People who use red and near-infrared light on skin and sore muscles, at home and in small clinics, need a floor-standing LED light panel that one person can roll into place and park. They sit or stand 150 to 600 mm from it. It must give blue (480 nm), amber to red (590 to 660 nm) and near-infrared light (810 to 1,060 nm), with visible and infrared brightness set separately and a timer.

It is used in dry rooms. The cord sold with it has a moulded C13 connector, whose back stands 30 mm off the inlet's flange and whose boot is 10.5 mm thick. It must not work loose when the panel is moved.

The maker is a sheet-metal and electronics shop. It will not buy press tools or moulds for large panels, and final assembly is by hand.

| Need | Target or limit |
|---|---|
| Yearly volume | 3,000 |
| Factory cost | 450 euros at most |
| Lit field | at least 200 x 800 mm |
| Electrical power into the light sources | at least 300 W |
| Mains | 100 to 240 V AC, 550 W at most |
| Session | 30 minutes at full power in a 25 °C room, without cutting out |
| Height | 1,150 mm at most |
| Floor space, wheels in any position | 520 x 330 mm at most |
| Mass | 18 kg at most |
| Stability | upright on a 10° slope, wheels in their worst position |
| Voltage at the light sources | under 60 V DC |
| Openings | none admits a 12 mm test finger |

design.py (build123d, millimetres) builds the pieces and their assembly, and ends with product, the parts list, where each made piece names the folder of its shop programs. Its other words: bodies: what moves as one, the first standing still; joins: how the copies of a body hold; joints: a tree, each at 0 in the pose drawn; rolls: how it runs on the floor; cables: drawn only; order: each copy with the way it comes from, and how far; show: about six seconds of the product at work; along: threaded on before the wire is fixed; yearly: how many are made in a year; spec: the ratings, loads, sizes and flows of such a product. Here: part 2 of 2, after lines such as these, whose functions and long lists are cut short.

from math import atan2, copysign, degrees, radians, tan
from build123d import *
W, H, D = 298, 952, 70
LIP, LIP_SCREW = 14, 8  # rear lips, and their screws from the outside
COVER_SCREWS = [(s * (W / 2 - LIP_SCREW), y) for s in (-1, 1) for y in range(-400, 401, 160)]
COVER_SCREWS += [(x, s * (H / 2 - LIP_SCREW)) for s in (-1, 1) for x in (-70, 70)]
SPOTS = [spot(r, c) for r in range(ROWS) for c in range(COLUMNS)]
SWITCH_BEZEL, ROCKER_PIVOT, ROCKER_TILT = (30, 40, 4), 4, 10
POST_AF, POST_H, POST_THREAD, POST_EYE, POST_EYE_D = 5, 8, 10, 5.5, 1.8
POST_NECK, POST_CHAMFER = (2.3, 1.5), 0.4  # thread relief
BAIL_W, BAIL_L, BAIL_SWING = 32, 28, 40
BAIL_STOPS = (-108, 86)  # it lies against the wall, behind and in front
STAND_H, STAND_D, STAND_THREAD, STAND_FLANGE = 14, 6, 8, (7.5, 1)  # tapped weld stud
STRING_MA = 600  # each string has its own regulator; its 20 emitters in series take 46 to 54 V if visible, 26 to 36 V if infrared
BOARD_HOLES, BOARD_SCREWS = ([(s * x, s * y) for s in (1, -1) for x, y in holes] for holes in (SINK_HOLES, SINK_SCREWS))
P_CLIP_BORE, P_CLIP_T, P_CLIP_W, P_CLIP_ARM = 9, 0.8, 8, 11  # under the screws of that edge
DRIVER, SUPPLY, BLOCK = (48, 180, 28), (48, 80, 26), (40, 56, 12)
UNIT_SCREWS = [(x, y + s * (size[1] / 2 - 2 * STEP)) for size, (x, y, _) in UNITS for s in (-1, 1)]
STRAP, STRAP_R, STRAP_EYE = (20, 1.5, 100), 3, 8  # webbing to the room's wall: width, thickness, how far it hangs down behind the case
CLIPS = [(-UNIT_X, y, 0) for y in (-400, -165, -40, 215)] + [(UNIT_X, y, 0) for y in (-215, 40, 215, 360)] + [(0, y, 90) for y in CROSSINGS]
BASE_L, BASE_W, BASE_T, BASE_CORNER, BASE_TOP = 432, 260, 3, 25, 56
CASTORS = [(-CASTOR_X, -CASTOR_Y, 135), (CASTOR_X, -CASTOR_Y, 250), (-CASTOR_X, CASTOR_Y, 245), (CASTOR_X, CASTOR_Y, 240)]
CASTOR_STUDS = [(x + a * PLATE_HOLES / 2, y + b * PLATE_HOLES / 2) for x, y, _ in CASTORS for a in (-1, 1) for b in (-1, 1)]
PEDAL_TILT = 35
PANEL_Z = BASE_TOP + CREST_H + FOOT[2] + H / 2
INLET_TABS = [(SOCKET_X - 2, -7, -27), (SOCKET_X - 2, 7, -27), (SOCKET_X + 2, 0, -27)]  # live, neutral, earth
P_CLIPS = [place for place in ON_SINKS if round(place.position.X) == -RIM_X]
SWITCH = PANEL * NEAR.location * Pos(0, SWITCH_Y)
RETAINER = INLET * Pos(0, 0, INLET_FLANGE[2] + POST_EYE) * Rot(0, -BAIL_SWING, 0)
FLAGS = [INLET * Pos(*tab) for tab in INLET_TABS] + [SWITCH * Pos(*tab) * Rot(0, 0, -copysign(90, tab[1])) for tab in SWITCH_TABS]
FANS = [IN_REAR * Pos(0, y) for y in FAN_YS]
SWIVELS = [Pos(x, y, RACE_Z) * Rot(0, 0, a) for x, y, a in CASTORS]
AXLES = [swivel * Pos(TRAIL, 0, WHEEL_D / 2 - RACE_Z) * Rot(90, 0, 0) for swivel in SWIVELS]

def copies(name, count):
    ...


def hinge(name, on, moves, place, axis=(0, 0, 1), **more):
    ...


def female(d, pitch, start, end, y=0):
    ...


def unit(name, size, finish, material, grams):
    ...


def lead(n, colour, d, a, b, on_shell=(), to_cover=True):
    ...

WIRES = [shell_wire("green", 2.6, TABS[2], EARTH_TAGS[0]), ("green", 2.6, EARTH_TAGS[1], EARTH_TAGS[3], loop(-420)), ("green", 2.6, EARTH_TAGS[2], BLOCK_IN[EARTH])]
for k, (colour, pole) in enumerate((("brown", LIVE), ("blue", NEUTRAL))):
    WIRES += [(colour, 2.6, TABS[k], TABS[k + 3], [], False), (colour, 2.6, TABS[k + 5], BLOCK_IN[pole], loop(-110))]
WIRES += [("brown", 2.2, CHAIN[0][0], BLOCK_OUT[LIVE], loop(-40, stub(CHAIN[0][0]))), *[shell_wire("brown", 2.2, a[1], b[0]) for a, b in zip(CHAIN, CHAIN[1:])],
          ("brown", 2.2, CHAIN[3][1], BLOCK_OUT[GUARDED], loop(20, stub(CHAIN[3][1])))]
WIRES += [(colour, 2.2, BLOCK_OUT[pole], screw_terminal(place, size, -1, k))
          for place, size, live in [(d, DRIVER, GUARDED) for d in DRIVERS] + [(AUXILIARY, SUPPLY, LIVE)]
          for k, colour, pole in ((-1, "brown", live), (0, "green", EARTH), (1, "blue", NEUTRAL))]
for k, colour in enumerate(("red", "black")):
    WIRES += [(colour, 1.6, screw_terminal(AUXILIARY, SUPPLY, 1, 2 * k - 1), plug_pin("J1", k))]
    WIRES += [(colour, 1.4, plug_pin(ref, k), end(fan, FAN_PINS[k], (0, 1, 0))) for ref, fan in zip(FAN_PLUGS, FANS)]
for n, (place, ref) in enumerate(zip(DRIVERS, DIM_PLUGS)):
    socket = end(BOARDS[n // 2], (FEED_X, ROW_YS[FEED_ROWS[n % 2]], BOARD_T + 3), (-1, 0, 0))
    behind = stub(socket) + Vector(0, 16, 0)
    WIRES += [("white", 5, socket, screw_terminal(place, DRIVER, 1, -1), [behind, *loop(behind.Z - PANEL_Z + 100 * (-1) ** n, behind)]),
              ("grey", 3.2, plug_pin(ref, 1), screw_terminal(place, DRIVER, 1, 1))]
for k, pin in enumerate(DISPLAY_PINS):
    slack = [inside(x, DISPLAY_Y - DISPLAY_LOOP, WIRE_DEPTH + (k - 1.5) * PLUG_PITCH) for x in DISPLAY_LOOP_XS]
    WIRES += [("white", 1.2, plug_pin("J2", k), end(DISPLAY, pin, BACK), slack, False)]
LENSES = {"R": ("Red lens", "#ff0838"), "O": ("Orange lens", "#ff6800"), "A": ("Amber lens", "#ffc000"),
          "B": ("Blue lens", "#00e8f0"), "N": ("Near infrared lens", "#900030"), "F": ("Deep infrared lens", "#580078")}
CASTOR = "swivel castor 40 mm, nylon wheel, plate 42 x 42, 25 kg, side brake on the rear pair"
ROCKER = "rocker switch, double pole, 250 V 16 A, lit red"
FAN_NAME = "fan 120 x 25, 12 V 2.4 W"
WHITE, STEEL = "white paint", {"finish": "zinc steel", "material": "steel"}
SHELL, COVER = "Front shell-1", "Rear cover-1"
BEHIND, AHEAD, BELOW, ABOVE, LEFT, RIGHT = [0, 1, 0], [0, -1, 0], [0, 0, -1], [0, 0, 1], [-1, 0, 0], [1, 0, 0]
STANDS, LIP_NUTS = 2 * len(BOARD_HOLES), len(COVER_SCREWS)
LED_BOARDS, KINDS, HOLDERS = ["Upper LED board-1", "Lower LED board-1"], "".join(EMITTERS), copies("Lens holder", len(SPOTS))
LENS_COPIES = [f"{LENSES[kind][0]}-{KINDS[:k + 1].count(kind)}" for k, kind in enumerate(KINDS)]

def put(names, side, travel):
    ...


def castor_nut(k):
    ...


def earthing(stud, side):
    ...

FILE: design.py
def module(k):
    """Built face up and lit on the bench; each holder is pushed onto its emitter in view. It then goes into the shell as one."""
    def half(names):
        return names[k * len(names) // 2:(k + 1) * len(names) // 2]

    return [{"group": f"module {k + 1}", "steps": [
        {"put": [LED_BOARDS[k]]}, put(half(copies("Heat sink", 4)), BEHIND, 10), put(half(copies("Sink screw", 2 * len(BOARD_SCREWS))), AHEAD, 15),
        put(half(HOLDERS), AHEAD, 10), put(half(LENS_COPIES), AHEAD, 15), put(half(copies("Thermal cut-out", 4)[::-1]), BEHIND, 10)]},
        put([f"@module {k + 1}"], BEHIND, 80)]


product = {
    "name": "Light therapy panel on a wheeled base",
    "yearly": 3000,
    "pieces": {
        "Front shell": {"folder": "front_shell", "material": "steel DC01", "finish": WHITE},

        "Rear cover": {"folder": "rear_cover", "material": "steel DC01", "finish": WHITE},
        "Base plate": {"folder": "base_plate", "material": "mild steel S235", "finish": WHITE},
        "Foot plate": {"folder": "foot_plate", "material": "mild steel S235", "finish": WHITE},
        **{name: {"folder": "lens", "material": "acrylic", "finish": f"{colour} clear"} for name, colour in LENSES.values()},
        "Lens holder": {"folder": "lens_holder", "material": "PC", "finish": "white plastic"},
        "Upper LED board": {"folder": "upper_led_board", "material": "aluminium 5052-H32", "finish": "white plastic"},
        "Lower LED board": {"folder": "lower_led_board", "material": "aluminium 5052-H32", "finish": "white plastic"},
        "Control board": {"folder": "control_board", "material": "FR4", "finish": "green plastic"},
        "Heat sink": {"folder": "heat_sink", "material": "aluminium 6063-T6", "finish": "aluminium"},
        "Retainer post": {"folder": "retainer_post", "material": "brass C360", "finish": "nickel",
                          "threads": [{"male": True, "d": 3, "pitch": 0.5, "from": [0, 0, -POST_NECK[1]], "to": [0, 0, -POST_THREAD]}]},
        "Plug retainer": {"folder": "plug_retainer", "material": "stainless spring steel 301", "finish": "stainless steel"},
        "Castor plate": {"bought": CASTOR, **STEEL},
        "Castor fork": {"bought": CASTOR, **STEEL},
        "Castor wheel": {"bought": CASTOR, "finish": "white plastic", "material": "PA6"},
        "Castor pedal": {"bought": CASTOR, **STEEL},
        "Castor stud": {"bought": "weld stud M4 x 8, without flange", "finish": "steel", "material": "mild steel S235",
                        "threads": [{"male": True, "d": 4, "pitch": 0.7, "from": [0, 0, 1], "to": [0, 0, 8]}]},
        "Standoff": {"bought": f"tapped weld stud M3, {STAND_D} x {STAND_H}, with flange", "finish": "steel", "material": "mild steel S235",
                     "threads": [female(3, 0.5, STAND_H, STAND_H - STAND_THREAD)]},
        "Switch housing": {"bought": ROCKER, "finish": "black plastic", "material": "PA6", "grams": 14},
        "Switch rocker": {"bought": ROCKER, "finish": "#8c1418 plastic", "material": "PC", "grams": 3},
        "Mains inlet": {"bought": "IEC 60320 C14 inlet 250 V 10 A with fuse T6.3 A", "finish": "black plastic", "material": "PA6", "grams": 18},
        "Touch display": {"bought": "touch display module 2.0 in, serial, 5 V 0.5 W", "finish": "black plastic", "material": "ABS", "grams": 25},
        "Fan frame": {"bought": FAN_NAME, "finish": "black plastic", "material": "PBT-GF30", "grams": 80},
        "Fan rotor": {"bought": FAN_NAME, "finish": "black plastic", "material": "PBT-GF30", "grams": 35},
        "Fan guard": {"bought": "wire finger guard for a 120 mm fan", "finish": "chrome", "material": "steel"},
        "LED driver": unit(f"LED driver 100-240 V AC, 120 W, four separately regulated common-anode outputs of {STRING_MA} mA at 20-58 V, "
                           "two isolated 5 V PWM inputs, off when low or open", DRIVER, "aluminium", "aluminium", 270),
        "Auxiliary supply": unit("power supply 100-240 V AC to 12 V 25 W", SUPPLY, "aluminium", "aluminium", 100),
        "Terminal block": unit("terminal block, 4 poles of 6 ways, 250 V 16 A", BLOCK, "black plastic", "PA6", 40),
        "Thermal cut-out": {"bought": "bimetal thermal cut-out, normally closed, 70 C, 250 V 10 A, insulated", "finish": "white plastic", "material": "PBT-GF30", "grams": 2},
        "Flag receptacle": {"bought": "insulated flag receptacle 6.3 x 0.8", "finish": "blue plastic", "material": "PA6", "grams": 1},
        "P-clip": {"bought": f"P-clip {P_CLIP_BORE} mm, steel with an insulated loop", **STEEL},
        "Cable clip": {"bought": "self-adhesive stand-off cable clip, two loops", "finish": "white plastic", "material": "PA6"},
        "Wall strap": {"bought": "nylon webbing strap 20 x 150 with two eyelets; in the box, its wall plate with a 40 mm snap hook, screws and plugs",
                       "finish": "white plastic", "material": "PA6"},
        "Board lock washer": {"bought": "spring washer DIN 7980 M3", **STEEL},
        "Panel lock washer": {"bought": "spring washer DIN 127 M6", **STEEL},
        "Toothed washer": {"bought": "toothed washer DIN 6797 M4", **STEEL},
        "Earth tag": {"bought": "ring terminal M4", "finish": "tin", "material": "copper"},
        **{name: {"bought": standard} for name, standard in {
            "Panel bolt": "ISO4762 M6x16", "Panel nut": "CLINCH M6", "Cover nut": "CLINCH M3", "Spacer": "STANDOFF M3x8", "Earth stud": "STUD M4x12",
            "Board screw": "ISO7045 M3x10", "Control screw": "ISO7045 M3x6", "Cover screw": "ISO7045 M3x6", "Unit screw": "ISO7045 M3x6",
            "Fan screw": "ISO7045 M4x35", "Fan nut": "ISO10511 M4", "Castor nut": "ISO10511 M4", "Post nut": "ISO10511 M3", "Earth nut": "ISO4032 M4",
            "Panel washer": "ISO7089 M6", "Fan washer": "ISO7089 M4", "Sink screw": "TAPPING 2.9x9.5",
            "Control washer": "DIN137 M3", "Cover washer": "DIN137 M3", "Unit washer": "DIN137 M3", "Bumper": "FOOT 20x8",
            "Strap nut": "CLINCH M3", "Strap washer": "DIN137 M3", "Strap screw": "ISO7045 M3x6"}.items()},
    },
    "bodies": {
        "frame": ["Base plate-1"], "rocker": ["Switch rocker-1"], "retainer": ["Plug retainer-1"],
        **{f"{body} {k}": [f"{piece}-{k}"] for body, piece in (("fork", "Castor fork"), ("wheel", "Castor wheel"), ("rotor", "Fan rotor")) for k in (1, 2, 3, 4)},
        **{f"pedal {k}": [f"Castor pedal-{k}"] for k in (1, 2)},
    },
    "joins": [
        *[[c, "Base plate-1", "weld"] for c in copies("Castor stud", len(CASTOR_STUDS))],  # stud welds, which leave the far side unmarked
        *[[c, SHELL, "weld"] for c in copies("Standoff", STANDS)],  # stud welds
        ["Foot plate-1", SHELL, "weld"],  # spot welds, 25 apart along both long edges
        *[[c, SHELL, "press"] for c in copies("Panel nut", 4) + copies("Cover nut", LIP_NUTS) + copies("Strap nut", 2) + ["Earth stud-1"]],  # self-clinching
        *[[c, COVER, "press"] for c in copies("Spacer", 4) + ["Earth stud-2"]], ["Switch housing-1", SHELL, "snap"], ["Touch display-1", SHELL, "snap"],
        *[[c, COVER, "glue"] for c in copies("Bumper", 4) + copies("Cable clip", len(CLIPS))],  # their own adhesive
        *[[c, f"Heat sink-{k}", "glue"] for c, k in zip(copies("Thermal cut-out", 4), (4, 4, 2, 2))],  # heat-conducting epoxy
        *[[c, LED_BOARDS[2 * k // len(SPOTS)], "glue"] for k, c in enumerate(HOLDERS)],  # silicone, dispensed under each foot
        *[[lens, holder, "snap"] for lens, holder in zip(LENS_COPIES, HOLDERS)],
        *[[c, "Mains inlet-1" if k < len(INLET_TABS) else "Switch housing-1", "press"] for k, c in enumerate(copies("Flag receptacle", len(FLAGS)))],
    ],
    "joints": [
        hinge("power", "frame", "rocker", SWITCH * Pos(0, 0, ROCKER_PIVOT), (-1, 0, 0), range=[0, 2 * ROCKER_TILT], holds_by=["Switch rocker-1", "Switch housing-1"]),
        hinge("retain", "frame", "retainer", RETAINER, (0, 1, 0), range=[a + BAIL_SWING for a in BAIL_STOPS], holds_by=["Plug retainer-1", "Retainer post-1"]),
        *[hinge(f"swivel {k}", "frame", f"fork {k}", s) for k, s in enumerate(SWIVELS, 1)],
        *[hinge(f"roll {k}", f"fork {k}", f"wheel {k}", a) for k, a in enumerate(AXLES, 1)],
        *[hinge(f"brake {k}", f"fork {k + 2}", f"pedal {k}", a, range=[0, PEDAL_TILT], holds_by=[f"Castor pedal-{k}", f"Castor fork-{k + 2}"]) for k, a in enumerate(AXLES[2:], 1)],
        *[hinge(f"fan {k}", "frame", f"rotor {k}", f) for k, f in enumerate(FANS, 1)],
    ],
    "rolls": {"along": [1, 0, 0], "wheels": [[f"roll {k}", f"Castor wheel-{k}"] for k in (1, 2, 3, 4)]},
    "cables": [lead(n, *wire) for n, wire in enumerate(WIRES)],

    "order": [
        {"put": ["Base plate-1"]},
        put(copies("Castor stud", len(CASTOR_STUDS)), BELOW, 20),  # the base is coated after this
        *[put([f"Castor {part}-{k}" for part in ("plate", "fork", "wheel")] + [f"Castor pedal-{k - 2}"] * (k > 2), BELOW, 20) for k in (1, 2, 3, 4)],
        *[castor_nut(k) for k in range(len(CASTOR_STUDS))],
        {"group": "panel", "steps": [
            {"put": [SHELL]},
            put(["Foot plate-1"], BELOW, 10), put(copies("Standoff", STANDS), BEHIND, 80),
            put(copies("Panel nut", 4), ABOVE, 10),
            *[{"put": [nut], "path": [[0, -5, 0], [-copysign(LIP, x), 0, -copysign(LIP, y)], [0, LIP, 0]]}
              for nut, (x, y) in zip(copies("Cover nut", LIP_NUTS), COVER_SCREWS)],
            put(copies("Strap nut", 2), BELOW, 10),
            put(["Earth stud-1"], BELOW, 20),  # the shell is coated after this
            *module(0), *module(1), put(copies("P-clip", len(P_CLIPS)), BEHIND, 15),
            put(copies("Board lock washer", STANDS), BEHIND, 80), put(copies("Board screw", STANDS), BEHIND, 80),
            put(["Touch display-1"], RIGHT, 20),
            put(["Switch housing-1", "Switch rocker-1"], LEFT, 40), put(["Mains inlet-1"], LEFT, 40),
            {"group": "retainer", "steps": [{"put": ["Plug retainer-1"]}, put(["Retainer post-1"], BELOW, 10), put(["Retainer post-2"], ABOVE, 10)]},
            put(["@retainer"], LEFT, 20), {"put": copies("Post nut", 2), "path": [[20, 0, 0], [0, 50, 0]]},
            put(copies("Flag receptacle", len(FLAGS)), RIGHT, 8), *earthing(1, ABOVE),
            {"group": "cover", "steps": [
                {"put": [COVER]}, put(["Earth stud-2"] + copies("Spacer", 4), BEHIND, 15),  # the cover is coated after this; the metal round both earth studs stays bare
                *[put([f"Fan frame-{k}", f"Fan rotor-{k}"], AHEAD, 30) for k in (1, 2, 3, 4)],
                put(copies("Fan screw", 16), BEHIND, 40), put(copies("Fan guard", 4), AHEAD, 15), put(copies("Fan washer", 16), AHEAD, 15), put(copies("Fan nut", 16), AHEAD, 15),
                put(copies("LED driver", 4) + ["Auxiliary supply-1", "Terminal block-1"], AHEAD, 30),
                put(copies("Unit washer", len(UNIT_SCREWS)), BEHIND, 10), put(copies("Unit screw", len(UNIT_SCREWS)), BEHIND, 10),
                put(["Control board-1"], AHEAD, 10), put(copies("Control washer", 4), AHEAD, 15), put(copies("Control screw", 4), AHEAD, 15),
                put(copies("Cable clip", len(CLIPS)), AHEAD, 10), put(copies("Bumper", 4), BEHIND, 10), *earthing(2, AHEAD)]},
            put(["@cover"], BEHIND, 50), put(copies("Cover washer", LIP_NUTS), BEHIND, 10), put(copies("Cover screw", LIP_NUTS), BEHIND, 10),
            *[put(copies(name, 2), ABOVE, 20) for name in ("Wall strap", "Strap washer", "Strap screw")]]},
        put(["@panel"], ABOVE, 30), *[put(copies(name, 4), BELOW, 20) for name in ("Panel washer", "Panel lock washer", "Panel bolt")],
    ],
    "show": [
        {"move": {"brake 1": PEDAL_TILT, "brake 2": PEDAL_TILT, "power": 2 * ROCKER_TILT}, "seconds": 0.6},
        {"move": {f"swivel {k}": 180 - a for k, (_, _, a) in enumerate(CASTORS, 1)}, "seconds": 0.6},
        {"move": {"roll": 150}, "seconds": 1},
        {"move": {"brake 1": 0, "brake 2": 0, "retain": 2 * BAIL_SWING}, "seconds": 0.6},
        {"move": {"retain": BAIL_SWING + 15, "power": 0}, "seconds": 0.6},
        {"light": True, "seconds": 0.4},
        {"move": {f"fan {k}": -2880 for k in (1, 2, 3, 4)}, "seconds": 2.4, "steady": True},
    ],
    "spec": {"size": [BASE_L, None, round(PANEL_Z + H / 2 + STRAP[1] + 2.9)], "grams": 15200, "volts": 230, "watts": 450, "ip": 20},
}
